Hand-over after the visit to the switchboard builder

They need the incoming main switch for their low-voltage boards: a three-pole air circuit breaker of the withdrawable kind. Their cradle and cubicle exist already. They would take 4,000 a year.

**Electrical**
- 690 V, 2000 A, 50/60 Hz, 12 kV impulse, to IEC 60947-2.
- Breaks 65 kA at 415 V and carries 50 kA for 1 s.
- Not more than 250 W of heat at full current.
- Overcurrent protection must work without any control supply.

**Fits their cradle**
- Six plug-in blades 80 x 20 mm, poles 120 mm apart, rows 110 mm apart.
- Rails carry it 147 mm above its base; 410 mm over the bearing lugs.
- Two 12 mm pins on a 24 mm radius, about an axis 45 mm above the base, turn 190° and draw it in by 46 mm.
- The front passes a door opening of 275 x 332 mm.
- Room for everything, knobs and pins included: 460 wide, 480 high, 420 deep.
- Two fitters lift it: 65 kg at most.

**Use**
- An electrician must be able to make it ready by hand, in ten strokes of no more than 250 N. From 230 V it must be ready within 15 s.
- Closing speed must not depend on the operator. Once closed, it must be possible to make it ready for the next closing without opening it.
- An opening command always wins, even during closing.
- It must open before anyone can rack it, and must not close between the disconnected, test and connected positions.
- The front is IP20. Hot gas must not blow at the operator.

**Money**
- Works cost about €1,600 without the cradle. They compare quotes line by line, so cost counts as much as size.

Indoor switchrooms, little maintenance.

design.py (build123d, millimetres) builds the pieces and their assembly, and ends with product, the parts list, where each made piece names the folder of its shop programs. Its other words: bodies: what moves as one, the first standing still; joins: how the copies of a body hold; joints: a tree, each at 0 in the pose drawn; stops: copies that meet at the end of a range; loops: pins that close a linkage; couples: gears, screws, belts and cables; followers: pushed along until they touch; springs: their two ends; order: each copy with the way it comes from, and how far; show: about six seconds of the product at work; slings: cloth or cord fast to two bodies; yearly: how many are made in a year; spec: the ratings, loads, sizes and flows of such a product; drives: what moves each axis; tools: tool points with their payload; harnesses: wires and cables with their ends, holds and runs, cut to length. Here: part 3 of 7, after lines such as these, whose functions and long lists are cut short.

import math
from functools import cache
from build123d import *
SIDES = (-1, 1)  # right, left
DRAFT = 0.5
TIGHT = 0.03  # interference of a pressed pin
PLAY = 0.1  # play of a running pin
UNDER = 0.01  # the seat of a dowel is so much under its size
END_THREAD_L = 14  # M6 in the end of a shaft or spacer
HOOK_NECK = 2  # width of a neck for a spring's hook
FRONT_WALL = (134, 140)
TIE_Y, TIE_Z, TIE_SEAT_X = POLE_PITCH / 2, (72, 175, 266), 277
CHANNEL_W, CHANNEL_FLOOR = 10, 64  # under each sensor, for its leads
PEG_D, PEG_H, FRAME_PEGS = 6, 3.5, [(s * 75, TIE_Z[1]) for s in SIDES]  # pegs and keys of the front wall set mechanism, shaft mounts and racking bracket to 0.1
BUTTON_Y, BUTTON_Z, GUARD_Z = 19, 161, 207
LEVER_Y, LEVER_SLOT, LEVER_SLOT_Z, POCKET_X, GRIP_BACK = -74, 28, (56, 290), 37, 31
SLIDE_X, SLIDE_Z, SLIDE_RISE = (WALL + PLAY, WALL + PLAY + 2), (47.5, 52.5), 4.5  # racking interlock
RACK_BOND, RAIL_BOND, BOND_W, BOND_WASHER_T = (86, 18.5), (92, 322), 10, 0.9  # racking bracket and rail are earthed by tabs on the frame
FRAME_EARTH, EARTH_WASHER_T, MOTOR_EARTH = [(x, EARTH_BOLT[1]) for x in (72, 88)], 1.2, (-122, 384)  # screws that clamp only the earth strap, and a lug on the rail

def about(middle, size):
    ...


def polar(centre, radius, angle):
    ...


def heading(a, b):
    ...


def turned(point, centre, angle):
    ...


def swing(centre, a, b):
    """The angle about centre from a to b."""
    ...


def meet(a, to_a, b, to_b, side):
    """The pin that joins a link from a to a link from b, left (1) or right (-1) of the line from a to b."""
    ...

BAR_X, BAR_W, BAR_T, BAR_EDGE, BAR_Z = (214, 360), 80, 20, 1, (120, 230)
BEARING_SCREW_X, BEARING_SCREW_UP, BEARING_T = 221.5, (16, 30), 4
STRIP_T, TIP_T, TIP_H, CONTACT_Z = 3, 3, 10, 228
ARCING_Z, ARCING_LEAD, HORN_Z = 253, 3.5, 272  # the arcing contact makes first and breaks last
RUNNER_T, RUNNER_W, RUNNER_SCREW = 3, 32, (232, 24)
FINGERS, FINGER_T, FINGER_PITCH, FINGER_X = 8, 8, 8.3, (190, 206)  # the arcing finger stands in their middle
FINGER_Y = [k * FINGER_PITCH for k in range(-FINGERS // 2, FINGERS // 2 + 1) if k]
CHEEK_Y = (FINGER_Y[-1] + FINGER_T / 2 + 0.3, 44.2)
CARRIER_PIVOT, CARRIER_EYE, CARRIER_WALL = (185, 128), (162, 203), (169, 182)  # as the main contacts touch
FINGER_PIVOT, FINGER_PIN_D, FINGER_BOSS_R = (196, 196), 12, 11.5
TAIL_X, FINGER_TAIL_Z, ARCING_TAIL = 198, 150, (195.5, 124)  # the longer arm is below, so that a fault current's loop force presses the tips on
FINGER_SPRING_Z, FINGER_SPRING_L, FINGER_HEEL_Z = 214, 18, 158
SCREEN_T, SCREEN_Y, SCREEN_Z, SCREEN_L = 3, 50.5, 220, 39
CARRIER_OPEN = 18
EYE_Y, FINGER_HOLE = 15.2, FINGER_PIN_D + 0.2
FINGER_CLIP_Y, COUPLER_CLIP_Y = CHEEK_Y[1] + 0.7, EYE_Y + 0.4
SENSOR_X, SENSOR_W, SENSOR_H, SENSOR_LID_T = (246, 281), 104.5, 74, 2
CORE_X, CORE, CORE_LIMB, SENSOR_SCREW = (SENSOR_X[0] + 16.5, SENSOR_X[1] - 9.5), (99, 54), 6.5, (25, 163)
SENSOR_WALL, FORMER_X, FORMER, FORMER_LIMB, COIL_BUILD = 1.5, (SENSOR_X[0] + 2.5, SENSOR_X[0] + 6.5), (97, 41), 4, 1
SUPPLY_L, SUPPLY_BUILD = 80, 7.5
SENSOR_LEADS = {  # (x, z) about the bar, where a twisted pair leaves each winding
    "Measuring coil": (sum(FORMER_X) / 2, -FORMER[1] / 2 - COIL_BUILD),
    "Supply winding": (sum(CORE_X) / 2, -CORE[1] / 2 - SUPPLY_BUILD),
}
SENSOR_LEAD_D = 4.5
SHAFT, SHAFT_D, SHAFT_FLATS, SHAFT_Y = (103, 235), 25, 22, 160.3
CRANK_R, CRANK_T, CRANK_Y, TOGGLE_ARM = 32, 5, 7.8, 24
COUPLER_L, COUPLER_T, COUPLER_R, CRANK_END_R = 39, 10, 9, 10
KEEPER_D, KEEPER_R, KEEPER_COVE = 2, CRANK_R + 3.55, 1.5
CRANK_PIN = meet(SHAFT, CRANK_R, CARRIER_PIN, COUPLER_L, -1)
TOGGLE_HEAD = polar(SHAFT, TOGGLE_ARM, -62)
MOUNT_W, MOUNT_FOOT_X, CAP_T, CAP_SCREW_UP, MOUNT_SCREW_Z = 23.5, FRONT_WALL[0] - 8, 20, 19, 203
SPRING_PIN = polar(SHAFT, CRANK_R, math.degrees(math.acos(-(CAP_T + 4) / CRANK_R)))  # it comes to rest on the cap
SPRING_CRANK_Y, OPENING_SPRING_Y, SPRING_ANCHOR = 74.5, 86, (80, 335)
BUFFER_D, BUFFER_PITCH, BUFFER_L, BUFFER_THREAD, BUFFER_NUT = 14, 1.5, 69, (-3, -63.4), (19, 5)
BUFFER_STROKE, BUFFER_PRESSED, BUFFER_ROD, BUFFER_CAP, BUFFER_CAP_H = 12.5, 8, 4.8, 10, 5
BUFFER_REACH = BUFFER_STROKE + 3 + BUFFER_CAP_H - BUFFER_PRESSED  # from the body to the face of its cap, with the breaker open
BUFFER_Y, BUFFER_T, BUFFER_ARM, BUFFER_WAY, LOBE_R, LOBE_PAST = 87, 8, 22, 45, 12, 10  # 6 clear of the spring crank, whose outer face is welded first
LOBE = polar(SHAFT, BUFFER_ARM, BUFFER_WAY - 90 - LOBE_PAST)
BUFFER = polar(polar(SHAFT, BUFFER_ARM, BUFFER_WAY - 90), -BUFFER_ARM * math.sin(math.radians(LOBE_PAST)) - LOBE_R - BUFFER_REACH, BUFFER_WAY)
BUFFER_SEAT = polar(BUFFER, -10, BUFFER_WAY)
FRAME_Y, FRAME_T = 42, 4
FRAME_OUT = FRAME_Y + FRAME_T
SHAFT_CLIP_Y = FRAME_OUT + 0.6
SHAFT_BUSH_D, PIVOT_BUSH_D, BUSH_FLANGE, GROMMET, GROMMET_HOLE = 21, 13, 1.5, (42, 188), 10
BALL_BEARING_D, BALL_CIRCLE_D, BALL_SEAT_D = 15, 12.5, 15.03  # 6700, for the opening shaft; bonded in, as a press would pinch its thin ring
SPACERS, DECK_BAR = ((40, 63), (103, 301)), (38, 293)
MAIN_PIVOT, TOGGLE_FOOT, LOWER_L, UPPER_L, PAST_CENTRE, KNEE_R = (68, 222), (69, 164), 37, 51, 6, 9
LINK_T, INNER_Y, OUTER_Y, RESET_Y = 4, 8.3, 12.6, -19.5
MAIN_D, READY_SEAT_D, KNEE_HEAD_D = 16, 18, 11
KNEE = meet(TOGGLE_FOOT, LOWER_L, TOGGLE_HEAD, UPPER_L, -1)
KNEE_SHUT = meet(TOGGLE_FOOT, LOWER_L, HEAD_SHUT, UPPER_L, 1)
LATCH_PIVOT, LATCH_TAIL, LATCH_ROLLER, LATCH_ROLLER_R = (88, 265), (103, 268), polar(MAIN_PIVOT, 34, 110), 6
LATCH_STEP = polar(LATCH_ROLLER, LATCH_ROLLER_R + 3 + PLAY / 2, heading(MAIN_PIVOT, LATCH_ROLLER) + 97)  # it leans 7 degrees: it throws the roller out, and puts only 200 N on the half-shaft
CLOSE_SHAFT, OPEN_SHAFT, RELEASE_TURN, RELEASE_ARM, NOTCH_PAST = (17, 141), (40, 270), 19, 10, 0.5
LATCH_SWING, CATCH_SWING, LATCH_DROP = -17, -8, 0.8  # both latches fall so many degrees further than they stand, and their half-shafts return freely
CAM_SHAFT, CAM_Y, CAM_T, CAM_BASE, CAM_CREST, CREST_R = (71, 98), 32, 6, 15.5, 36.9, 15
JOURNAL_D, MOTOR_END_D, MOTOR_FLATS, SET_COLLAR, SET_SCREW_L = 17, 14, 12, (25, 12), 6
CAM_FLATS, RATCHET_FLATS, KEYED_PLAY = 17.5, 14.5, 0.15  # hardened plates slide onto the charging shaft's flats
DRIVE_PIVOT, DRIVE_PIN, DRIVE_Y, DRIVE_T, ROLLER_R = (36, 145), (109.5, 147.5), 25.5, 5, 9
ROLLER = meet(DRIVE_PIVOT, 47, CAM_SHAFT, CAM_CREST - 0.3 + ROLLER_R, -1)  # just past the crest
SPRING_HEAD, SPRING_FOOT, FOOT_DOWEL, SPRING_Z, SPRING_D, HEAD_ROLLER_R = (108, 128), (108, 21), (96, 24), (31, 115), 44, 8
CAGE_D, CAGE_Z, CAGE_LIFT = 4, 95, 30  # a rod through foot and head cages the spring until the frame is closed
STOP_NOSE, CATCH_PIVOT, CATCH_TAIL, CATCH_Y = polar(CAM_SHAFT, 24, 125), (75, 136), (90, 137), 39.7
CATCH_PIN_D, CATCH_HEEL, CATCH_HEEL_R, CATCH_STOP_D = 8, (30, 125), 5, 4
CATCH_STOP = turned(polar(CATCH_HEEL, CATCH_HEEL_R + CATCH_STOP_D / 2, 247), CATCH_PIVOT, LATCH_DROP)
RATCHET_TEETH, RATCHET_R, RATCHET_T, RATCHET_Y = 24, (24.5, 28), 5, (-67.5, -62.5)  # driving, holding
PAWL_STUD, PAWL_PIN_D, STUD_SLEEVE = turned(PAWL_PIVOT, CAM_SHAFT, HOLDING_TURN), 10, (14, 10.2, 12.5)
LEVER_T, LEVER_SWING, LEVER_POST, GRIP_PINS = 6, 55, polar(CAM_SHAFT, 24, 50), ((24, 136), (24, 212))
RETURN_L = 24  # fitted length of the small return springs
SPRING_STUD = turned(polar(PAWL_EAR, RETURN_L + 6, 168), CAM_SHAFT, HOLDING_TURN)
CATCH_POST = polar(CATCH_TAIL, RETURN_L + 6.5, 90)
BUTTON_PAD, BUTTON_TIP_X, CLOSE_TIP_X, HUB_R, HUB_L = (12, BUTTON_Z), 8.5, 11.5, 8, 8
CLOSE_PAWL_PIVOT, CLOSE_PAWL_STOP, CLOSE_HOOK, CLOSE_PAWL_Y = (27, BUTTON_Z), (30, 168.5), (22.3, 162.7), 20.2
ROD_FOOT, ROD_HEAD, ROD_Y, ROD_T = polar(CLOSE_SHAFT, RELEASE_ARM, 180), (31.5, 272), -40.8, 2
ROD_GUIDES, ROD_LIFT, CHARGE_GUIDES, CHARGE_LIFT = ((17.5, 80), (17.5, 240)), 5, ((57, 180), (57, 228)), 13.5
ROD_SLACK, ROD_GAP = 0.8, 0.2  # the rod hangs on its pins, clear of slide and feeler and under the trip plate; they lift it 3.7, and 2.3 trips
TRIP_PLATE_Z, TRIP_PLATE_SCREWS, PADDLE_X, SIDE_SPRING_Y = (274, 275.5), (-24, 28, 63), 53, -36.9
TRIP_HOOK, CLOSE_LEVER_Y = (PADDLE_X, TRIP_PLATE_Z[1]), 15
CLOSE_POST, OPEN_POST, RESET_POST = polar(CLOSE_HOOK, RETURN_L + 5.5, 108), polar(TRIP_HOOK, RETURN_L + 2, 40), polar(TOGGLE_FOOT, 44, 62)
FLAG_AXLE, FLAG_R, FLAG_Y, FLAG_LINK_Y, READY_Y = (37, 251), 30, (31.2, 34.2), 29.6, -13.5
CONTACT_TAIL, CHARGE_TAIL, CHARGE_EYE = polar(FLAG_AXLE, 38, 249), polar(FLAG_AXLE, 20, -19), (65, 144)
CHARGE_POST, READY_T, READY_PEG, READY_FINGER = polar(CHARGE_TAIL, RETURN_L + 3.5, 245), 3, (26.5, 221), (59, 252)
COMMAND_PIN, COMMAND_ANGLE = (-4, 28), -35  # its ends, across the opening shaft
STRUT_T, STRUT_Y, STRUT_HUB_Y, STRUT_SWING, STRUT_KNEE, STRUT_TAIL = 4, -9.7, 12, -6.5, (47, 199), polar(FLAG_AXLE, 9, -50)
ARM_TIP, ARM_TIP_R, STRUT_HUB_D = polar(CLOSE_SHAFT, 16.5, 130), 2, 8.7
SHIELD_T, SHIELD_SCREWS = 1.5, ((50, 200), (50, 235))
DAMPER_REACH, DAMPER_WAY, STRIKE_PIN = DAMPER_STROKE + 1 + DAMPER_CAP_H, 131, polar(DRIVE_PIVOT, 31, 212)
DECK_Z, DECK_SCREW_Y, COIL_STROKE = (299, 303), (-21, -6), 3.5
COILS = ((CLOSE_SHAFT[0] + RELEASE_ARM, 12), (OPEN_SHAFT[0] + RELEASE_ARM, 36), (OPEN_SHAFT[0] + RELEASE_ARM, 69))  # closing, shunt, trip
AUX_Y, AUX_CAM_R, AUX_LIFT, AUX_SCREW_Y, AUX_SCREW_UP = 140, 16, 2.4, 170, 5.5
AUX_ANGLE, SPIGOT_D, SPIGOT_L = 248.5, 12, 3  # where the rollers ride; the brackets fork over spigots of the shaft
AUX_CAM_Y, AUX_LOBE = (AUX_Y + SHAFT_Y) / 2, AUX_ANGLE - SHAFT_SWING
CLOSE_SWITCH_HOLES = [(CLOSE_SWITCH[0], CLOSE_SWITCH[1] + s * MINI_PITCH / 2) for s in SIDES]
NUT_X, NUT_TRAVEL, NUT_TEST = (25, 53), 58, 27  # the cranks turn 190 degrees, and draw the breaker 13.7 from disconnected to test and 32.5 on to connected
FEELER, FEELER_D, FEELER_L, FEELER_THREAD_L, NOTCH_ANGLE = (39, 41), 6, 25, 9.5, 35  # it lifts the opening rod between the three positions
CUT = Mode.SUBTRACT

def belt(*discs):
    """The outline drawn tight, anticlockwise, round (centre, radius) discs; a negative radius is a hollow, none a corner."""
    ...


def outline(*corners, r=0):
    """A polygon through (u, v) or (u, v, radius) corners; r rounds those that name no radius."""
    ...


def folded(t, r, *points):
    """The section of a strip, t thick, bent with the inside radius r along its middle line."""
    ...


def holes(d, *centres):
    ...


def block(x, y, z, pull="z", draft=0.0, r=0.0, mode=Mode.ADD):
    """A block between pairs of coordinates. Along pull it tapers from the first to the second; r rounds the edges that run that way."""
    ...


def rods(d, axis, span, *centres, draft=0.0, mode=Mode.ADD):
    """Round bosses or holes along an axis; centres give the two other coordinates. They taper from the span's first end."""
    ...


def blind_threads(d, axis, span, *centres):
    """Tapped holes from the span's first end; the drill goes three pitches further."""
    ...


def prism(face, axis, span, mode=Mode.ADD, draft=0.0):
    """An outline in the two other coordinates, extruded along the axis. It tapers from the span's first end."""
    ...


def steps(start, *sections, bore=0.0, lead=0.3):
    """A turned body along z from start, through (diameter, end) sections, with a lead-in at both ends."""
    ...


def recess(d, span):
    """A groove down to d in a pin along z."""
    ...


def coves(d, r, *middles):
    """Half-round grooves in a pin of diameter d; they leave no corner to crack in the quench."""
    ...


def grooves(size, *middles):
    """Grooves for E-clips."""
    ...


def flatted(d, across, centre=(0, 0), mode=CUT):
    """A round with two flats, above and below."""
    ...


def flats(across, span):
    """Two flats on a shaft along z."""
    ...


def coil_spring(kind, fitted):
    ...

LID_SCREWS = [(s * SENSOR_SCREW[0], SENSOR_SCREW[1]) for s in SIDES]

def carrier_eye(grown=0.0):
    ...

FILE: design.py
@cache
def make_arc_runner():
    """Its nose carries the arcing contact; its ramp leads the arc to the last splitter."""
    nose, foot = BAR_X[0] + RUNNER_T / 2, BAR_Z[1] + (BAR_T + RUNNER_T) / 2
    (x, y), crest = RUNNER_SCREW, (nose, ARCING_Z + 12)
    with BuildPart() as runner:
        prism(folded(RUNNER_T, RUNNER_T, (x, foot), (nose, foot), crest, polar(crest, 56, 12)), "y", about(0, RUNNER_W))
        block(about(x, 16), about(0, 2 * y + 16), about(foot, RUNNER_T), r=3)
        rods(5.5, "z", about(foot, RUNNER_T), (x, -y), (x, y), mode=CUT)
    return runner.part


@cache
def make_arcing_contact():
    with BuildPart() as contact:
        Box(STRIP_T, 16, 13)
    return contact.part


TIP_X = BAR_X[0] - STRIP_T - TIP_T
MAIN_LAND, ARCING_LAND = (TIP_X, CONTACT_Z), (TIP_X + ARCING_LEAD, ARCING_Z)  # the tips are brazed on these
PLY_T, BRAID_PLIES, ARCING_PLIES, BRAID_BEND, BRAID_LOOP = 2, 6, 4, 5, (BAR_X[0] + 7, 90)
MAIN_TAIL = (TAIL_X, FINGER_TAIL_Z)


def finger(tail, land, *head):
    """The braid is welded under its tail; tail lists the corners below the heel, head those from the top of the land on."""
    (front, back), (middle, pivot), (x, z) = FINGER_X, FINGER_PIVOT, land
    raised = [(back, z - TIP_H, 2), (x, z - TIP_H / 2 - 1)]
    boss = [(front, pivot + 13, 3), (middle - FINGER_BOSS_R, pivot + 5, 8), (middle - FINGER_BOSS_R, pivot - 5, 8), (front, pivot - 15, 10)]
    with BuildPart() as body:
        with BuildSketch(Plane.XZ):
            add(outline(*tail, (back + 2, pivot, 30), (back, FINGER_SPRING_Z, 10), *raised, *head, (front, FINGER_SPRING_Z + 10, 10), *boss, (front, FINGER_TAIL_Z + 4, 2), r=0.5))
            holes(FINGER_HOLE, FINGER_PIVOT)
        extrude(amount=FINGER_T / 2, both=True)
    return body.part


def tail_end(tail, plies):
    return [(x, tail[1]) for x in about(tail[0], plies * PLY_T + 1)]


@cache
def make_finger():
    return finger(tail_end(MAIN_TAIL, BRAID_PLIES), MAIN_LAND, (TIP_X, CONTACT_Z + TIP_H / 2 + 1), (FINGER_X[1] - 1, CONTACT_Z + TIP_H, 2), (FINGER_X[0] + 6, CONTACT_Z + TIP_H, 4))


@cache
def make_arcing_finger():
    return finger(tail_end(ARCING_TAIL, ARCING_PLIES), ARCING_LAND, (ARCING_LAND[0], HORN_Z, 2), (200, HORN_Z, 3), (196, 250, 10))


def contact_tip(land):
    (x, z), half = land, TIP_H / 2
    with BuildPart() as tip:
        with BuildSketch(Plane.XZ):
            with BuildLine():
                crown = ThreePointArc((x + TIP_T - 0.5, z - half), (x + TIP_T, z), (x + TIP_T - 0.5, z + half))
                Polyline(crown @ 1, (x, z + half), (x, z - half), crown @ 0)
            make_face()
        extrude(amount=FINGER_T / 2 - 0.25, both=True)
    return tip.part


@cache
def make_contact_tip():
    return contact_tip(MAIN_LAND)


@cache
def make_arcing_tip():
    return contact_tip(ARCING_LAND)


def braid_band(tail, plies, t, short=0):
    """A band along the middle of a braid, from the finger's tail round to the underside of the lower bar."""
    start, knee = (turned((tail[0], tail[1] - drop), CARRIER_PIVOT, CARRIER_OPEN) for drop in (short, 4 * plies))
    back, low = BRAID_LOOP
    return folded(t, BRAID_BEND + (plies * PLY_T - t) / 2, start, knee, (knee[0], low), (back, low), (back, BAR_Z[0] - BAR_T / 2 - short))


def braid(tail, plies):
    """Plies of woven strap, compacted at both ends, as they hang with the contacts open."""
    gap, compacted = 0.2, 5
    with BuildPart() as strap:
        with BuildSketch(Plane.XZ):
            add(braid_band(tail, plies, plies * PLY_T))
            for inner in range(plies - 2, 0, -2):
                add(braid_band(tail, plies, inner * PLY_T + gap, compacted), mode=CUT)
                add(braid_band(tail, plies, inner * PLY_T - gap))
            add(braid_band(tail, plies, gap, compacted), mode=CUT)
        extrude(amount=FINGER_T / 2, both=True)
    return strap.part


@cache
def make_braid():
    return braid(MAIN_TAIL, BRAID_PLIES)


@cache
def make_arcing_braid():
    return braid(ARCING_TAIL, ARCING_PLIES)


def make_finger_spring():
    return coil_spring("finger", FINGER_SPRING_L)


def carrier_cheek():
    front = CARRIER_WALL[0] + 3
    return belt((CARRIER_PIVOT, 12), (FINGER_PIVOT, 12), ((186, SCREEN_Z - 6), 6), ((front, SCREEN_Z - 1), 3), ((front, FINGER_TAIL_Z), 3))


def carrier_screen():
    """It spans the chamber. As the contacts part it comes to lie over the top of the coupler's slot, and shades it from the arc."""
    knee = (CARRIER_WALL[0] + SCREEN_T / 2, SCREEN_Z)
    return folded(SCREEN_T, SCREEN_T, (knee[0], FINGER_HEEL_Z), knee, polar(knee, SCREEN_L, 90 - CARRIER_OPEN))


@cache
def make_carrier():
    (inner, outer), (front, back), root = CHEEK_Y, CARRIER_WALL, CARRIER_WALL[0] + SCREEN_T
    heel = [(160, FINGER_HEEL_Z - 3.2), (FINGER_X[0], FINGER_HEEL_Z - 2.5), (FINGER_X[0], FINGER_HEEL_Z + 2.5), (back, FINGER_HEEL_Z + 4, 2)]
    with BuildPart() as room:  # of the fingers
        block((160, 210), (0.1 - inner, inner - 0.1), (100, 230), "x", -DRAFT)
        prism(outline((160, 100), (210, 100), (210, 230), (back, 230), *heel[::-1]), "y", (-outer, outer), Mode.INTERSECT)
    with BuildPart() as carrier:
        prism(carrier_eye(), "y", (-16, 16))  # two eyes for the coupler
        block((root, 148), (-EYE_Y, EYE_Y), (170, 220), "x", DRAFT, mode=Mode.INTERSECT)
        block((root, 148), about(0, COUPLER_T + 0.4), (170, 220), "x", -DRAFT, mode=CUT)
        prism(carrier_cheek(), "y", (-outer, outer))
        add(room.part, mode=CUT)
        prism(carrier_screen(), "y", (-outer, outer))
        for s in SIDES:
            prism(carrier_screen(), "y", (s * outer, s * SCREEN_Y), draft=1)
        rods(7.1, "x", (back, FINGER_X[0] - FINGER_SPRING_L), *[(y, FINGER_SPRING_Z) for y in (0, *FINGER_Y)], draft=DRAFT, mode=CUT)
        for y, top in ((-27, 205), (0, 177), (27, 205)):
            block((front - 1, front + 7), about(y, 17), (FINGER_HEEL_Z + 5, top), "x", 3, 3, CUT)
        with BuildPart(mode=CUT):  # hollow for the coupler's end
            rods(2 * COUPLER_R + 1, "y", (-EYE_Y, EYE_Y), CARRIER_EYE)
            block((root, 148), about(0, COUPLER_T + 0.4), (170, 220), "x", -DRAFT, mode=Mode.INTERSECT)
        rods(10 + PLAY, "y", (-outer, outer), CARRIER_PIVOT, mode=CUT)
        rods(FINGER_PIN_D + PLAY, "y", (-outer, outer), FINGER_PIVOT, mode=CUT)
        rods(8 + PLAY, "y", (-outer, outer), CARRIER_EYE, mode=CUT)
    return carrier.part


@cache
def make_finger_pin():
    with BuildPart() as pin:
        steps(-47.5, (FINGER_PIN_D, 47.5))
        grooves(9, -FINGER_CLIP_Y, FINGER_CLIP_Y)
    return pin.part


@cache
def make_coupler_pin():
    with BuildPart() as pin:
        steps(-17.5, (8, 17.5))
        grooves(6, -COUPLER_CLIP_Y, COUPLER_CLIP_Y)
    return pin.part


@cache
def make_carrier_bearing():
    screws = [(BEARING_SCREW_X, BAR_Z[0] + z) for z in BEARING_SCREW_UP]
    with BuildPart() as plate:
        with BuildSketch(Plane.XZ):
            add(belt((CARRIER_PIVOT, 12), (screws[0], 7), (screws[1], 7)))
            holes(5.3, *screws)
            holes(10 - UNDER, CARRIER_PIVOT)
        extrude(amount=BEARING_T / 2, both=True)
    return plate.part


def link(length, r, t, first, second):
    """A straight link along x, from the hole of the first diameter to that of the second."""
    with BuildPart() as plate:
        with BuildSketch(Plane.XZ):
            add(belt(((0, 0), r), ((length, 0), r)))
            holes(first, (0, 0))
            holes(second, (length, 0))
        extrude(amount=t / 2, both=True)
    return plate.part


@cache
def make_coupler():
    return link(COUPLER_L, COUPLER_R, COUPLER_T, 8 + PLAY, 8 + PLAY)


def frame_ring(x, outside, limb, r):
    """A rectangular ring round a bar."""
    with BuildPart() as ring:
        with BuildSketch(Plane.YZ.offset(x[0])):
            RectangleRounded(*outside, r)
            RectangleRounded(*[size - 2 * limb for size in outside], r - limb, mode=CUT)
        extrude(amount=x[1] - x[0])
    return ring.part


@cache
def sensor_room():
    with BuildPart() as room:
        block((SENSOR_X[1], SENSOR_X[0] + SENSOR_WALL), about(0, SENSOR_W - 2 * SENSOR_WALL), about(0, SENSOR_H - 2 * SENSOR_WALL), "x", DRAFT, 4.5)
        block(SENSOR_X, about(0, BAR_W + 4.4), about(0, BAR_T + 4.4), "x", DRAFT, 2.5, CUT)
    return room.part


def lead_ways():
    for x, z in SENSOR_LEADS.values():
        rods(SENSOR_LEAD_D, "z", (z, -SENSOR_H / 2), (x, 0), mode=CUT)


@cache
def make_sensor_case():
    with BuildPart() as case:
        block(SENSOR_X[::-1], about(0, SENSOR_W), about(0, SENSOR_H), "x", DRAFT, 6)
        add(sensor_room(), mode=CUT)
        block(SENSOR_X, about(0, BAR_W + 1.4), about(0, BAR_T + 1.4), "x", DRAFT, 1, CUT)  # CT window for the bar 80 x 20
        lead_ways()
    return case.part


@cache
def make_coil_former():
    return frame_ring(FORMER_X, FORMER, FORMER_LIMB, 8)


def wound_former():
    with BuildPart() as ring:
        add(frame_ring((FORMER_X[0] - COIL_BUILD, FORMER_X[1] + COIL_BUILD), [size + 2 * COIL_BUILD for size in FORMER], FORMER_LIMB + 2 * COIL_BUILD, 8 + COIL_BUILD))
        rods(1.5, "z", (-SENSOR_H / 2, -FORMER[1] / 2), (sum(FORMER_X) / 2, 4), mode=CUT)  # the return lead comes out here
    return ring.part


@cache
def make_measuring_coil():
    """A Rogowski coil, wound evenly round its former."""
    with BuildPart() as coil:
        add(wound_former())
        add(make_coil_former(), mode=CUT)
    return coil.part


@cache
def make_sensor_core():
    return frame_ring(CORE_X, CORE, CORE_LIMB, 8)


@cache
def make_supply_winding():
    """5000 turns, for 0.4 A at 2000 A: one layer all round the core, and the rest banked on its long limbs."""
    wide, layer = CORE_X[1] - CORE_X[0], 0.5
    with BuildPart() as winding:
        with BuildSketch(Plane.XZ):
            with Locations(*[(sum(CORE_X) / 2, z) for z in about(0, CORE[1] - CORE_LIMB)]):
                RectangleRounded(wide + 2 * SUPPLY_BUILD, CORE_LIMB + 2 * SUPPLY_BUILD, SUPPLY_BUILD)
        extrude(amount=SUPPLY_L / 2, both=True)
        add(frame_ring((CORE_X[0] - layer, CORE_X[1] + layer), [size + 2 * layer for size in CORE], CORE_LIMB + 2 * layer, 8 + layer))
        add(make_sensor_core(), mode=CUT)
        rods(2, "y", about(CORE[0] / 2, 4 * layer), (sum(CORE_X) / 2, -7), mode=CUT)  # the wire's start comes out here
    return winding.part


@cache
def make_sensor_potting():
    with BuildPart() as resin:
        add(sensor_room())
        for embedded in (wound_former(), make_coil_former(), make_sensor_core(), make_supply_winding()):
            add(embedded, mode=CUT)
        lead_ways()
    return resin.part


@cache
def make_sensor_lid():
    """It holds the sensor on its seats; its tongue closes the channel of the leads."""
    half, low = CHANNEL_W / 2 - 0.5, CHANNEL_FLOOR + 0.5
    with BuildPart() as lid:
        with BuildSketch(Plane.YZ.offset(SENSOR_X[1])):
            add(outline((-53, 83), (-half, 83, 3), (-half, low, 3), (half, low, 3), (half, 83, 3), (53, 83), (53, 169, 10), (-53, 169, 10), r=6))
            with Locations((0, BAR_Z[0])):
                RectangleRounded(BAR_W + 1, BAR_T + 1, 1.5, mode=CUT)
            holes(4, *LID_SCREWS)
        extrude(amount=SENSOR_LID_T)
    return lid.part


# Switching shaft: turned pieces lie along z, which is the product's y
def make_switching_shaft():
    with BuildPart() as shaft:
        steps(-SHAFT_Y, (SHAFT_D, SHAFT_Y), lead=1)
        steps(-SHAFT_Y - SPIGOT_L, (SPIGOT_D, SHAFT_Y + SPIGOT_L))
        for s in SIDES:
            flats(SHAFT_FLATS, (s * AUX_Y, s * SHAFT_Y))
            rods(3, "y", about(0, SHAFT_D), (0, s * AUX_CAM_Y), mode=CUT)
    return shaft.part


def crank(r, t, *arms):
    """A hub on the switching shaft with arms to (place, radius, hole); the first lies along x."""
    with BuildPart() as body:
        with BuildSketch(Plane.XZ):
            Circle(r)
            add(belt(((0, 0), 10), *[arm[:2] for arm in arms]))
            holes(SHAFT_D + PLAY, (0, 0))
            for place, _, d in arms:
                holes(d, place)
        extrude(amount=t / 2, both=True)
    return body.part


@cache
def make_crank():
    return crank(18, CRANK_T, ((CRANK_R, 0), CRANK_END_R, 8 + PLAY))


def middle_crank_plate():
    return crank(18, CRANK_T, ((CRANK_R, 0), CRANK_END_R, 8 + PLAY), (polar((0, 0), TOGGLE_ARM, swing(SHAFT, CRANK_PIN, TOGGLE_HEAD)), 8.5, 8 + PLAY))


@cache
def make_middle_crank():
    with BuildPart() as body:
        add(middle_crank_plate())
        rods(KEEPER_D, "z", (-10, 12), (KEEPER_R, 0), mode=CUT)
    return body.part


def make_flag_crank():
    return crank(16, LINK_T, ((CRANK_R, 0), 4.5, 3))


CAP_SCREWS = [(0, SHAFT[1] + s * CAP_SCREW_UP) for s in SIDES]
MOUNT_THREADS = (14, 17.5)  # depths for the cap's screws and the tie bolt


@cache
def make_shaft_mount():
    x, wall, (low, high) = SHAFT[0], FRONT_WALL[0], about(SHAFT[1], PEG_D + PLAY / 2)
    keyway = (wall, low), (wall - PEG_H - 1, low, 0.8), (wall - PEG_H - 1, high, 0.8), (wall, high)
    with BuildPart() as mount:
        with BuildSketch(Plane.XZ):
            add(outline((x, 210), (MOUNT_FOOT_X, 210, 1), (MOUNT_FOOT_X, 195, 2), (wall, 195), *keyway, (wall, 274), (x + 3, 274, 3), (x, 261)))
            holes(SHAFT_D + PLAY, SHAFT)
        extrude(amount=MOUNT_W / 2, both=True)
        blind_threads(6, "x", (x, x + MOUNT_THREADS[0]), *CAP_SCREWS)
        blind_threads(8, "x", (wall, wall - MOUNT_THREADS[1]), (0, TIE_Z[2]))
        rods(6.6, "x", (wall, MOUNT_FOOT_X), (0, MOUNT_SCREW_Z), mode=CUT)
    return mount.part


@cache
def make_mount_cap():
    x, z = SHAFT
    with BuildPart() as cap:
        with BuildSketch(Plane.XZ):
            add(outline((x, z - 24.5), (x, z + 24.5), (x - CAP_T, z + 24.5, 0.5), (x - CAP_T, z - 24.5, 0.5)))
            holes(SHAFT_D + PLAY, SHAFT)
        extrude(amount=MOUNT_W / 2, both=True)
        rods(6.6, "x", (x, x - CAP_T), *CAP_SCREWS, mode=CUT)
    return cap.part


CRANK_CLIP_Y, TOGGLE_CLIP_Y = CRANK_Y + CRANK_T / 2 + 0.5, OUTER_Y + LINK_T / 2 + 0.5
TOGGLE_END_Y = TOGGLE_CLIP_Y + 1.7


@cache
def make_crank_pin():
    with BuildPart() as pin:
        steps(-13, (8, 13))
        grooves(6, -CRANK_CLIP_Y, CRANK_CLIP_Y)
    return pin.part


def make_middle_pin():
    """It lies flush with the cranks, as the upper links pass over its ends; the keeper pin lies in its cove."""
    end = CRANK_Y + CRANK_T / 2 - PLAY
    with BuildPart() as pin:
        steps(-end, (8, end))
        coves(8, KEEPER_COVE, CRANK_Y)
    return pin.part


def make_knee_pin():
    head = -OUTER_Y - LINK_T / 2 - PLAY
    with BuildPart() as pin:
        steps(head - 1, (KNEE_HEAD_D, head), (8, TOGGLE_END_Y))
        grooves(6, TOGGLE_CLIP_Y)
    return pin.part


def make_connection_pin():
    with BuildPart() as pin:
        steps(-TOGGLE_END_Y, (8, TOGGLE_END_Y))
        grooves(6, -TOGGLE_CLIP_Y, TOGGLE_CLIP_Y)
    return pin.part


@cache
def make_spring_pin():
    reach = OPENING_SPRING_Y - SPRING_CRANK_Y
    with BuildPart() as pin:
        steps(-6, (8, CRANK_T / 2), (10, reach - 1.3), (6, reach + 1.3), (10, reach + 4))
    return pin.part


def make_buffer_crank():
    rim = FRONT_WALL[0] - SHAFT[0] - 1.5
    with BuildPart() as body:
        with BuildSketch(Plane.XZ) as plan:
            add(belt((SHAFT, 18), (polar(SHAFT, 26, heading(SHAFT, LOBE) - 50), -8), (LOBE, LOBE_R)))
            with Locations(SHAFT):
                Circle(rim, mode=Mode.INTERSECT)
            fillet([v for v in plan.vertices() if math.dist((v.X, v.Y), SHAFT) > rim - PLAY], 1.5)
            holes(SHAFT_D + PLAY, SHAFT)
        extrude(amount=BUFFER_T / 2, both=True)
    return body.part


def make_buffer_bracket():
    """It lies under the screws of the left bearing cap."""
    t, x, down = BUFFER_T, SHAFT[0] - CAP_T - BUFFER_T / 2, BUFFER_WAY - 90
    bend, edge = polar(BUFFER_SEAT, (x - BUFFER_SEAT[0]) / math.cos(math.radians(down)), down), TIE_Y - MOUNT_W / 2
    with BuildPart() as bracket:
        prism(folded(t, t, (x, CAP_SCREWS[1][1] + 8), bend, polar(BUFFER_SEAT, 12, down)), "y", (edge, TIE_Y + 8))
        with BuildSketch(Plane(hung(BUFFER_SEAT, BUFFER, 0))):
            add(outline((12, edge), (12, BUFFER_Y + 12, 6), (-11, BUFFER_Y + 12, 6), (-11, edge)))
            holes(BUFFER_D, (0, BUFFER_Y))
        extrude(amount=t / 2, both=True)
        rods(6.6, "x", about(x, t), *[(TIE_Y, z) for _, z in CAP_SCREWS], mode=CUT)
    return bracket.part


def absorber(d, length, thread, rod, stroke):
    """Along z, from its front face."""
    (front, back), core = thread, d - 2 * BUFFER_PITCH
    with BuildPart() as body:
        steps(-length, (core, back), (d, front), (core, 0))
        flats(core - 1, (-length, 4 - length))
        rods(rod + PLAY, "z", (0, -2 * stroke), (0, 0), mode=CUT)
    return body.part


def absorber_rod(d, cap, cap_h, reach, pressed=0):
    with BuildPart() as rod:
        steps(-2 * d - pressed, (d, reach - cap_h), (cap, reach), lead=1)
    return rod.part


def make_buffer():
    return absorber(BUFFER_D, BUFFER_L, BUFFER_THREAD, BUFFER_ROD, BUFFER_STROKE)


def make_buffer_rod():
    return absorber_rod(BUFFER_ROD, BUFFER_CAP, BUFFER_CAP_H, BUFFER_REACH, BUFFER_PRESSED)


OPENING_SPRING_L = math.dist(SPRING_PIN, SPRING_ANCHOR) - 10


def make_opening_spring():
    return coil_spring("opening", OPENING_SPRING_L)

# Mechanism
def frame_plate(side):
    wall, edge, middle = FRONT_WALL[0], FRONT_WALL[0] - 2 * FRAME_T - 3, side * (FRAME_Y + FRAME_T / 2)
    lobe = [(edge, 104), (wall - 0.5, 114), (wall - 0.5, 132), (edge, 142)]
    slot = [(edge, SHAFT[1] - 14), (SHAFT[0] - 14, SHAFT[1] - 14, 13), (SHAFT[0] - 14, SHAFT[1] + 14, 13), (edge, SHAFT[1] + 14)]
    with BuildPart() as plate:
        with BuildSketch(Plane.XZ.offset(-middle)):
            add(outline((7, 54), (20, 54, 5), (20, 28, 8), (80, 28, 5), (80, 12), (edge, 12), *lobe, *slot, (edge, 306), (90, 344), (69, 344), (69, DECK_Z[0], 2), (7, DECK_Z[0]), r=3))
            holes(SHAFT_BUSH_D, CAM_SHAFT)
            holes(PIVOT_BUSH_D, DRIVE_PIVOT)
            holes(BALL_SEAT_D, OPEN_SHAFT)
            holes(10 + PLAY, MAIN_PIVOT, LATCH_PIVOT, CLOSE_SHAFT, SPRING_FOOT, SPRING_ANCHOR)
            holes(KNEE_HEAD_D + 1, KNEE)
            holes(6.6, *SPACERS, DECK_BAR, CRANK_PIN)
            holes(6 + PLAY, FOOT_DOWEL)
            holes(4 + PLAY, FLAG_AXLE)
            if side > 0:
                holes(6, CATCH_PIVOT, *FRAME_EARTH)
                holes(2 * FEELER_D, FEELER)
                holes(2 * CAGE_D, (SPRING_FOOT[0], CAGE_Z))
                holes(GROMMET_HOLE, GROMMET)
                holes(4, CATCH_POST, CLOSE_POST, RAIL_BOND)
                holes(CATCH_STOP_D, CATCH_STOP)
                holes(2, *CLOSE_SWITCH_HOLES)
                add(outline((0, 272.5), (28, 272.5), (32.5, 279), (32.5, 284.5), (0, 284.5), r=2), mode=CUT)  # for the trip plate's neck
            else:
                holes(10, PAWL_STUD)
                holes(5, SPRING_STUD)
                holes(4, OPEN_POST, RESET_POST, CHARGE_POST, RACK_BOND, *SHIELD_SCREWS)
                holes(3, *ROD_GUIDES, *CHARGE_GUIDES)
                add(belt(*[(polar(FEELER, at, 0), FEELER_D / 2 + PLAY) for at in (-2, NUT_TRAVEL + 2)]), mode=CUT)  # it holds the feeler level with the opening rod
        extrude(amount=FRAME_T / 2, both=True)
        for z, reach in zip(TIE_Z, (73, FRAME_PEGS[1][0] + 9)):
            prism(folded(FRAME_T, FRAME_T, (edge - 1, middle), (wall - FRAME_T / 2, middle), (wall - FRAME_T / 2, side * reach)), "z", about(z, 30))
            rods(9, "x", (wall - FRAME_T, wall), (side * TIE_Y, z), mode=CUT)
        with BuildSketch(Plane.YZ.offset(wall)), Locations(FRAME_PEGS[side > 0]):
            if side > 0:
                SlotOverall(PEG_D + 2, PEG_D + PLAY)
            else:
                Circle((PEG_D + PLAY) / 2)
        extrude(amount=-FRAME_T, mode=CUT)
    return plate.part


def make_left_frame_plate():
    return frame_plate(1)


def make_right_frame_plate():
    return frame_plate(-1)


def bush(outside, shaft):
    """Pressed into a frame plate from outside."""
    with BuildPart() as body:
        steps(FRAME_Y, (outside + TIGHT, FRAME_OUT), (outside + 3, FRAME_OUT + BUSH_FLANGE), bore=shaft + PLAY)
    return body.part


@cache
def make_shaft_bush():
    return bush(SHAFT_BUSH_D, JOURNAL_D)


@cache
def make_pivot_bush():
    return bush(PIVOT_BUSH_D, 10)


def make_grommet():
    with BuildPart() as grommet:
        steps(FRAME_Y - 2, (11.5, FRAME_Y), (GROMMET_HOLE, FRAME_OUT), (14, FRAME_OUT + 2), bore=7, lead=0.8)
    return grommet.part


def end_threads():
    for s in SIDES:
        blind_threads(6, "z", (s * FRAME_Y, s * (FRAME_Y - END_THREAD_L)), (0, 0))


@cache
def make_spacer():
    with BuildPart() as spacer:
        steps(-FRAME_Y, (12, FRAME_Y))
        recess(8, about(0, HOOK_NECK))
        end_threads()
    return spacer.part


def make_deck_bar():
    with BuildPart() as body:
        Box(12, 12, 2 * FRAME_Y)
        end_threads()
        rods(5, "y", (-6, 6), *[(0, y) for y in DECK_SCREW_Y], mode=CUT)
    return body.part


AXLE_END_D, AXLE_LEAD = 10, 1  # the axles' ends differ in length, so that the left plate takes them up one after another


def axle(reach, *sections, shoulder=FRAME_Y - PLAY):
    """An axle whose shoulders lie between the frame plates; the last section runs up to the left shoulder."""
    *first, last = sections
    steps(-reach, (AXLE_END_D, -shoulder), *first, (last, shoulder), (AXLE_END_D, reach), lead=AXLE_LEAD)


@cache
def make_axle():
    with BuildPart() as body:
        axle(FRAME_OUT - PLAY, 12 + TIGHT)
    return body.part


def make_latch_axle():
    """A latch plate is pressed against each side of its collar."""
    collar, seat = INNER_Y - LINK_T / 2, INNER_Y + LINK_T / 2 + 0.5
    with BuildPart() as body:
        axle(FRAME_OUT + 2, (11.5, -seat), (12 + TIGHT, -collar), (15, collar), (12 + TIGHT, seat), 11.5)
    return body.part


def make_main_axle():
    """It carries 4 kN while the breaker is closed. The links are pressed against the ready flag's seat, and so keep the flag on."""
    flag, links = READY_Y - READY_T / 2 - 2 * PLAY, 1.5 * LINK_T
    with BuildPart() as body:
        axle(FRAME_OUT + 3.5, (12, -37.5), (MAIN_D, flag - 3), (READY_SEAT_D + 3, flag), (READY_SEAT_D, -links), (MAIN_D + TIGHT, links + 0.5), MAIN_D - 0.5)
    return body.part


def make_anchor_axle():
    with BuildPart() as body:
        axle(OPENING_SPRING_Y + 5, 12, shoulder=FRAME_Y)
        for s in SIDES:
            recess(7.4, about(s * OPENING_SPRING_Y, 2.6))
    return body.part


FLAG_CLIPS_Y = (0.5 - FLAG_Y[0], STRUT_Y - STRUT_T / 2 - 0.5, STRUT_HUB_Y + 0.5, FLAG_Y[0] - 0.5)


def make_flag_axle():
    with BuildPart() as body:
        steps(-FRAME_OUT, (4, -FRAME_Y), (6, FRAME_Y), (4, FRAME_OUT))
        grooves(4, *FLAG_CLIPS_Y)
    return body.part


LINK_DOWELS = (polar(MAIN_PIVOT, 23, 142), polar(MAIN_PIVOT, 18, 275), polar(MAIN_PIVOT, 38, 272))


@cache
def make_main_link():
    """One of three layers. The knee's roller seats in its hollow; the latch roller stands against the step of its rim, and unloaded it rests on the floor below."""
    rim = math.dist(MAIN_PIVOT, LATCH_STEP)
    floor = math.dist(MAIN_PIVOT, turned(LATCH_ROLLER, LATCH_PIVOT, LATCH_DROP)) - LATCH_ROLLER_R
    relief = meet(MAIN_PIVOT, floor + 5, LATCH_STEP, 8.1, -1)
    pocket = (polar(MAIN_PIVOT, floor - 4, 100), 4), (MAIN_PIVOT, floor), (relief, -5)
    with BuildPart() as plate:
        with BuildSketch(Plane.XZ):
            add(belt((TOGGLE_FOOT, 9.5), (KNEE_SHUT, -KNEE_R), (polar(KNEE_SHUT, KNEE_R + 4.05, 135), 4), (MAIN_PIVOT, MAIN_D / 2 + 6), *pocket, (LATCH_STEP, 3), (MAIN_PIVOT, rim + 3), (polar(MAIN_PIVOT, rim, 166), 3), ((41, 203), -12)))
            holes(MAIN_D, MAIN_PIVOT)
            holes(8 + PLAY, TOGGLE_FOOT)
            holes(4 - UNDER, *LINK_DOWELS)
        extrude(amount=LINK_T / 2, both=True)
    return plate.part


@cache
def make_lower_link():
    return link(LOWER_L, 7.5, LINK_T, 8, 8 + PLAY)


@cache
def make_upper_link():
    return link(UPPER_L, 7.5, LINK_T, 8 + PLAY, 8 + PLAY)


def make_toggle_pin():
    with BuildPart() as pin:
        steps(RESET_Y - 3, (8 + TIGHT, INNER_Y + LINK_T / 2))
        coves(8 + TIGHT, 1.5, RESET_Y)
    return pin.part


def roller(outside, bore, length):
    with BuildPart() as body:
        steps(0, (outside, length), bore=bore)
    return body.part


def make_knee_roller():
    return roller(2 * KNEE_R, 8 + PLAY, 3 * LINK_T)


RESET_SPRING_L = math.dist(TOGGLE_FOOT, RESET_POST) - 6


def make_reset_spring():
    return coil_spring("reset", RESET_SPRING_L)


def make_return_spring():
    return coil_spring("return", RETURN_L)


def make_latch_spring():  # 12.5 N: three times what the half-shaft's drag on the latch takes
    return coil_spring("latch", RETURN_L)


def latch_edge(shaft):
    return shaft[0], shaft[1] - 5


def latch_tip(shaft, pivot, lift):
    """The corners of a latch's tip under a half-shaft. Its land presses through the shaft's centre, so that only friction resists the release.
    Its face is an arc about the latch's pivot: it holds the shaft turned through the whole lift, and lets it return only when the latch is down."""
    edge = latch_edge(shaft)
    return (polar(edge, 6, 0), 0), (edge, 0), (pivot, math.dist(pivot, edge)), (turned(edge, pivot, 1 - lift), 0)


@cache
def make_opening_latch():
    with BuildPart() as plate:
        with BuildSketch(Plane.XZ):
            add(belt(*latch_tip(OPEN_SHAFT, LATCH_PIVOT, LATCH_SWING), (LATCH_ROLLER, 7), (LATCH_PIVOT, 10), (LATCH_TAIL, 6), (polar(LATCH_PIVOT, 0.5, 90), 10)))
            holes(12, LATCH_PIVOT)
            holes(6 - UNDER, LATCH_ROLLER, LATCH_TAIL)
        extrude(amount=LINK_T / 2, both=True)
    return plate.part


def make_latch_roller():
    return roller(2 * LATCH_ROLLER_R, 8, 3 * LINK_T)


def half_shaft(end, notch, clips=()):
    """The latch passes through the notch once the shaft has turned."""
    with BuildPart() as shaft:
        steps(-FRAME_OUT - 2.5, (10, end))
        with Locations(Rot(Z=-RELEASE_TURN)):
            block((-NOTCH_PAST, 6), (-6, 6), notch, mode=CUT)
        grooves(7, *[s * SHAFT_CLIP_Y for s in SIDES], *clips)
    return shaft.part


IDLER_CLIPS_Y, CLOSING_NOTCH, OPENING_NOTCH = about(-BUTTON_Y, 4.2), (CATCH_Y - 3, FRAME_Y), (-11, 11)
HUB_PINS = ((CLOSE_LEVER_Y, 135), (STRUT_Y, 30))  # y and angle of the pins through close lever and interlock arm
PLATE_FLATS = (about(0, 2 * FRAME_Y - 0.6), (COILS[2][1] + 3, FRAME_OUT + 3))  # the trip plate's seats; the journals stay round


def make_closing_shaft():
    with BuildPart() as shaft:
        add(half_shaft(FRAME_OUT + 2.5, CLOSING_NOTCH, IDLER_CLIPS_Y))
        for y, angle in HUB_PINS:
            with Locations(Rot(Z=-angle)):
                rods(3, "x", (-5, 5), (0, y), mode=CUT)
    return shaft.part


def make_opening_shaft():
    with BuildPart() as shaft:
        add(half_shaft(PLATE_FLATS[1][0], OPENING_NOTCH))
        for span in PLATE_FLATS:
            block((-5, 5), (-5, -4), span, mode=CUT)
        rods(3, "y", (-5, 5), *[(0, z) for z in TRIP_PLATE_SCREWS], mode=CUT)
        with Locations(Rot(Z=-COMMAND_ANGLE)):
            rods(3, "x", (-5, 5), (0, READY_Y), mode=CUT)
    return shaft.part


def pinned_hub(body, angle):
    """A lever that slides onto the closing shaft, drilled for its pin."""
    with BuildPart() as lever:
        add(body)
        with Locations(Pos(CLOSE_SHAFT[0], 0, CLOSE_SHAFT[1]) * Rot(Y=-angle)):
            rods(3, "x", about(0, 2 * HUB_R + 2), (0, 0), mode=CUT)
    return lever.part


def close_lever_body():
    """The closing coil presses its short arm; its long arm carries the close pawl and the pawl's stop."""
    with BuildPart() as lever:
        prism(belt((CLOSE_SHAFT, 2.8), (CLOSE_PAWL_PIVOT, 3)), "y", (0.5, HUB_L / 2))
        prism(belt((CLOSE_PAWL_PIVOT, 3), (CLOSE_PAWL_STOP, 3)), "y", (0.5, HUB_L / 2))
        prism(belt((CLOSE_SHAFT, 3.5), (polar(CLOSE_SHAFT, RELEASE_ARM, 0), 3.5)), "y", about(0, HUB_L))
        rods(2 * HUB_R, "y", about(0, HUB_L), CLOSE_SHAFT)
        rods(10 + PLAY / 2, "y", about(0, HUB_L), CLOSE_SHAFT, mode=CUT)
    return lever.part


def make_close_lever():
    with BuildPart() as lever:
        add(pinned_hub(close_lever_body(), HUB_PINS[0][1]))
        rods(3 + PLAY, "y", about(0, HUB_L), CLOSE_PAWL_PIVOT, CLOSE_PAWL_STOP, mode=CUT)  # the pins are bonded, as a press would split the arm
    return lever.part


def make_close_pawl():
    """The close button pushes its beak. As the spring fires, the driving lever's pin lifts its tail and the beak drops under
    the button's stem: the closing shaft returns, and only a button that has been let go can close again."""
    (x, z), nose, stop = CLOSE_PAWL_PIVOT, CLOSE_TIP_X + 0.3, CLOSE_PAWL_STOP[0] - 1.52
    tail = [(x + 21, z + 2, 10), (x + 36, z + 2), (x + 36, z + 5), (x + 18, z + 5, 10), (x + 8, z + 3.4, 10)]
    horn = [(stop, z + 4, 0.6), (stop, z + 9), (stop - 3, z + 9), (stop - 3, z + 4.5, 0.6), (x - 7.5, z + 4.5, 2.5), (x - 7.5, z - 1.5)]
    with BuildPart() as pawl:
        with BuildSketch(Plane.XZ):
            add(outline((nose, z - 2), (x - 8, z - 4.5, 5), (x + 1, z - 3.8, 5), *tail, *horn, (nose, z + 0.2), r=0.9))
            holes(3 + PLAY, CLOSE_PAWL_PIVOT)
            holes(2, CLOSE_HOOK)
        extrude(amount=ROD_T / 2, both=True)
    return pawl.part


def interlock_arm_body():
    with BuildPart() as arm:
        with BuildSketch(Plane.XZ):
            add(belt((CLOSE_SHAFT, HUB_R), (polar(CLOSE_SHAFT, 16.5, 95), -7.5), (ARM_TIP, ARM_TIP_R)))
            holes(10 + PLAY / 2, CLOSE_SHAFT)
        extrude(amount=HUB_L / 2, both=True)
    return arm.part


def make_interlock_arm():
    return pinned_hub(interlock_arm_body(), HUB_PINS[1][1])


def make_open_lever():
    with BuildPart() as lever:
        with BuildSketch(Plane.XZ):
            add(belt((CLOSE_SHAFT, 4), (BUTTON_PAD, 3.5), ((6, 151), -4), (ROD_FOOT, 3.5)))
            add(belt((CLOSE_SHAFT, HUB_R), (polar(ROD_FOOT, 0.5, 0), 3.5)))
            holes(3 - UNDER, ROD_FOOT)
            holes(10 + PLAY, CLOSE_SHAFT)
        extrude(amount=1.5, both=True)
    return lever.part


def make_trip_plate():
    """On the opening shaft: the rod lifts its front edge, the plungers press its paddles, and its neck passes the frame plate."""
    x, shunt, trip = OPEN_SHAFT[0], COILS[1][1], COILS[2][1]
    rear = [(PADDLE_X, -41.5), (PADDLE_X, -32), (x + 4, -30), (x + 4, -16), (x - 2, -13), (x - 2, 13), (x + 4, 16), (PADDLE_X, shunt - 7), (PADDLE_X, shunt + 4), (x - 12.5, 41), (x - 12.5, 49), (PADDLE_X, trip - 7), (PADDLE_X, trip + 3)]
    front = [(x - 5, trip + 3), (x - 18, 54), (x - 18, 38), (x - 9, 26), (x - 9, -30), (x - 12, -36), (x - 12, -41.5)]
    with BuildPart() as plate:
        with BuildSketch(Plane.XY.offset(TRIP_PLATE_Z[0])):
            add(outline(*rear, *front, r=1))
            holes(3.2, *[(x, y) for y in TRIP_PLATE_SCREWS])
            holes(2, (PADDLE_X - 2.5, SIDE_SPRING_Y))
        extrude(amount=TRIP_PLATE_Z[1] - TRIP_PLATE_Z[0])
    return plate.part


def push_rod(shape, guides, lift, drop):
    """It slides up the right frame plate on two pins."""
    with BuildPart() as rod:
        with BuildSketch(Plane.XZ):
            add(shape)
            for x, z in guides:
                add(belt(((x, z + drop - PLAY), 1.6), ((x, z - lift), 1.6)), mode=CUT)
        extrude(amount=ROD_T / 2, both=True)
    return rod.part


def make_opening_rod():
    """The open lever's pin lifts it by its shoulder, and the shutter's slide by its foot. Its rail rides on the racking nut's feeler:
    only in the notches for disconnected, test and connected does it drop, so that the breaker can close."""
    slope, edge = math.radians(NOTCH_ANGLE), FEELER[1] + FEELER_D / 2 + ROD_SLACK - SLIDE_RISE
    apex = FEELER[1] + FEELER_D / 2 / math.cos(slope) + ROD_SLACK
    notch = [(-(apex - edge) / math.tan(slope), edge), (0, apex), ((apex - edge) / math.tan(slope), edge)]
    rail = [(FEELER[0] + at + along, level) for at in (0, NUT_TEST, NUT_TRAVEL) for along, level in notch][:-1]
    (front, back), shoulder, (x, z), foot = about(ROD_GUIDES[0][0], 9), ROD_FOOT[1] + 1.5, polar(ROD_HEAD, ROD_GAP, -90), SLIDE_Z[1] + ROD_SLACK
    leg = (11, shoulder), (11, 147.5), (23, 147.5, 5), (23, 135, 5), (front, 125, 5), (front, 64, 3), (3, 58), (3, foot), (back - 3, foot), (back - 3, edge, 3)
    leg += *rail, (rail[-1][0] + 3, apex), (rail[-1][0] + 3, 52, 2), (back + 6, 52, 3), (back, 62, 5), (back, 122, 5), (29, 129, 5), (29, 152, 5)
    head = (back, 160, 5), (back, 254), (x + 2, 262), (x + 2, z + 2, 1.9), (x - 2, z + 2, 1.9), (x - 2, 269), (front, 259), (front, 160), (4, 153), (4, shoulder)
    return push_rod(outline(*leg, *head, r=1), ROD_GUIDES, ROD_LIFT, 0)


SET_COLLAR_Y = LEVER_Y - LEVER_T / 2 - 2 * PLAY - SET_COLLAR[1] / 2
CAM_HUB_Y, MOTOR_SEAT, RATCHET_SEAT = CAM_Y - CAM_T / 2, (-110, -92), (RATCHET_Y[0] - RATCHET_T / 2 - 0.8, RATCHET_Y[1] + RATCHET_T / 2)
CHARGING_FLATS = [(MOTOR_FLATS, MOTOR_SEAT), (RATCHET_FLATS, RATCHET_SEAT), *[(CAM_FLATS, (s * FRAME_Y, s * CAM_HUB_Y)) for s in SIDES]]  # across; from the open end to the shoulder


def make_charging_shaft():
    """Hardened, and without a groove: at the motor's 40 N m its end bears 160 MPa."""
    with BuildPart() as shaft:
        steps(MOTOR_SEAT[0], (MOTOR_END_D, RATCHET_SEAT[0]), (JOURNAL_D, PLAY - FRAME_Y), (20, -CAM_HUB_Y), (24, CAM_HUB_Y), (20, FRAME_Y - PLAY), (JOURNAL_D, FRAME_OUT + BUSH_FLANGE), lead=0.5)
        for size, span in CHARGING_FLATS:
            flats(size, span)
    return shaft.part


def make_lever_collar():  # DIN 705 A
    outside, wide = SET_COLLAR
    with BuildPart() as collar:
        steps(-wide / 2, (outside, wide / 2), bore=MOTOR_END_D + TIGHT, lead=0.5)
        rods(6, "x", (0, outside), (0, 0), mode=CUT)
    return collar.part


@cache
def make_cam():
    """Angles are those through which the shaft has turned from the charged state when the roller is on that place."""
    start, rise, crest, edge = heading(CAM_SHAFT, ROLLER), 45, 347.3, 364
    spiral = [polar(CAM_SHAFT, CAM_BASE + (CAM_CREST - CAM_BASE) * k / 40, start - rise - (crest - rise) * k / 40) for k in range(41)]
    with BuildPart() as cam:
        with BuildSketch(Plane.XZ) as plan:
            with BuildLine():
                track = Spline(spiral)
                fall = JernArc(track @ 1, track % 1, CREST_R, -40)  # down it, the spring turns the shaft on against the closing latch
                drop = Line(fall @ 1, polar(CAM_SHAFT, CAM_BASE, start - edge))
                ThreePointArc(drop @ 1, polar(CAM_SHAFT, CAM_BASE, start - 25), track @ 0)
            make_face()
            fillet(plan.vertices().sort_by_distance(drop @ 1)[0], 4)
            flatted(20 + KEYED_PLAY, CAM_FLATS + KEYED_PLAY, CAM_SHAFT)
        extrude(amount=CAM_T / 2, both=True)
    return cam.part


def cam_spacer(reach):
    """It holds a cam against the shaft's hub."""
    with BuildPart() as ring:
        steps(CAM_Y + CAM_T / 2, (25, reach), bore=20 + KEYED_PLAY)
    return ring.part


def make_long_cam_spacer():
    return cam_spacer(FRAME_Y - 2 * PLAY)


def make_short_cam_spacer():
    return cam_spacer(CATCH_Y - LINK_T / 2)


def make_stop_cam():
    with BuildPart() as cam:
        with BuildSketch(Plane.XZ):
            add(belt((CAM_SHAFT, 14), (STOP_NOSE, 4)))
            flatted(20 + KEYED_PLAY, CAM_FLATS + KEYED_PLAY, CAM_SHAFT)
        extrude(amount=LINK_T / 2, both=True)
    return cam.part


def make_closing_latch():
    hook = polar(STOP_NOSE, 7, heading(CAM_SHAFT, STOP_NOSE) + 65)  # it leans 25 degrees, so that the nose throws it out
    with BuildPart() as latch:
        with BuildSketch(Plane.XZ):
            add(belt(*latch_tip(CLOSE_SHAFT, CATCH_PIVOT, CATCH_SWING), (CATCH_HEEL, CATCH_HEEL_R), (hook, 3), ((55, 124.5), -3), (CATCH_PIVOT, 8), (CATCH_TAIL, 3), (polar(CATCH_PIVOT, 0.5, 90), 8), (DRIVE_PIVOT, -12.5)))
            holes(CATCH_PIN_D + PLAY, CATCH_PIVOT)
            holes(2, CATCH_TAIL)
        extrude(amount=LINK_T / 2, both=True)
    return latch.part


RIVET_D, RIVET_HEAD = 6 - TIGHT, (8, 1)


def riveted_pin(d, grip, end):
    """The pivot of a latch or pawl. Its end, (diameter, length), is spun over behind the plate and draws the shoulder, at z = 0, onto it."""
    head = [(end[0], -grip)] if end[0] > RIVET_D else []
    with BuildPart() as pin:
        steps(-grip - end[1], *head, (RIVET_D, 0), (d, 4.5), (d + 3, 6))
    return pin.part


def make_shoulder_pin():
    return riveted_pin(CATCH_PIN_D, FRAME_T, RIVET_HEAD)


def make_pawl_pin():
    return riveted_pin(PAWL_PIN_D, LEVER_T, RIVET_HEAD)


@cache
def make_driving_lever():
    with BuildPart() as lever:
        with BuildSketch(Plane.XZ):
            add(belt((DRIVE_PIVOT, 12), (CLOSE_SHAFT, -5.8), (STRIKE_PIN, 8.5), (ROLLER, 10), ((52, 115), -10), (SPRING_HEAD, 10), (DRIVE_PIN, 10)))
            holes(12, DRIVE_PIVOT)
            holes(10, ROLLER, DRIVE_PIN)
            holes(10 - UNDER, SPRING_HEAD, STRIKE_PIN)
            holes(3, CHARGE_EYE)
        extrude(amount=DRIVE_T / 2, both=True)
    return lever.part


def make_driving_pin():
    (shoulder, end), relief = about(DRIVE_Y, DRIVE_T), 0.5
    with BuildPart() as pin:
        steps(-end, (10 + TIGHT, -shoulder), (14, shoulder), (10 + TIGHT, end))
        coves(10 + TIGHT, relief, *[s * (shoulder + relief) for s in SIDES])
    return pin.part


ROLLER_CLIP_Y = CAM_Y + CAM_T / 2 + 0.8


@cache
def make_roller_axle():
    """One is pressed through each driving lever from inside; the damper lies between their heads."""
    seat = DRIVE_Y - DRIVE_T / 2
    with BuildPart() as pin:
        steps(seat - 3, (16, seat), (10 + TIGHT, ROLLER_CLIP_Y + 1.6))
        grooves(7, ROLLER_CLIP_Y)
    return pin.part


def make_cam_roller():
    return roller(2 * ROLLER_R, 10 + PLAY, CAM_T + 1)
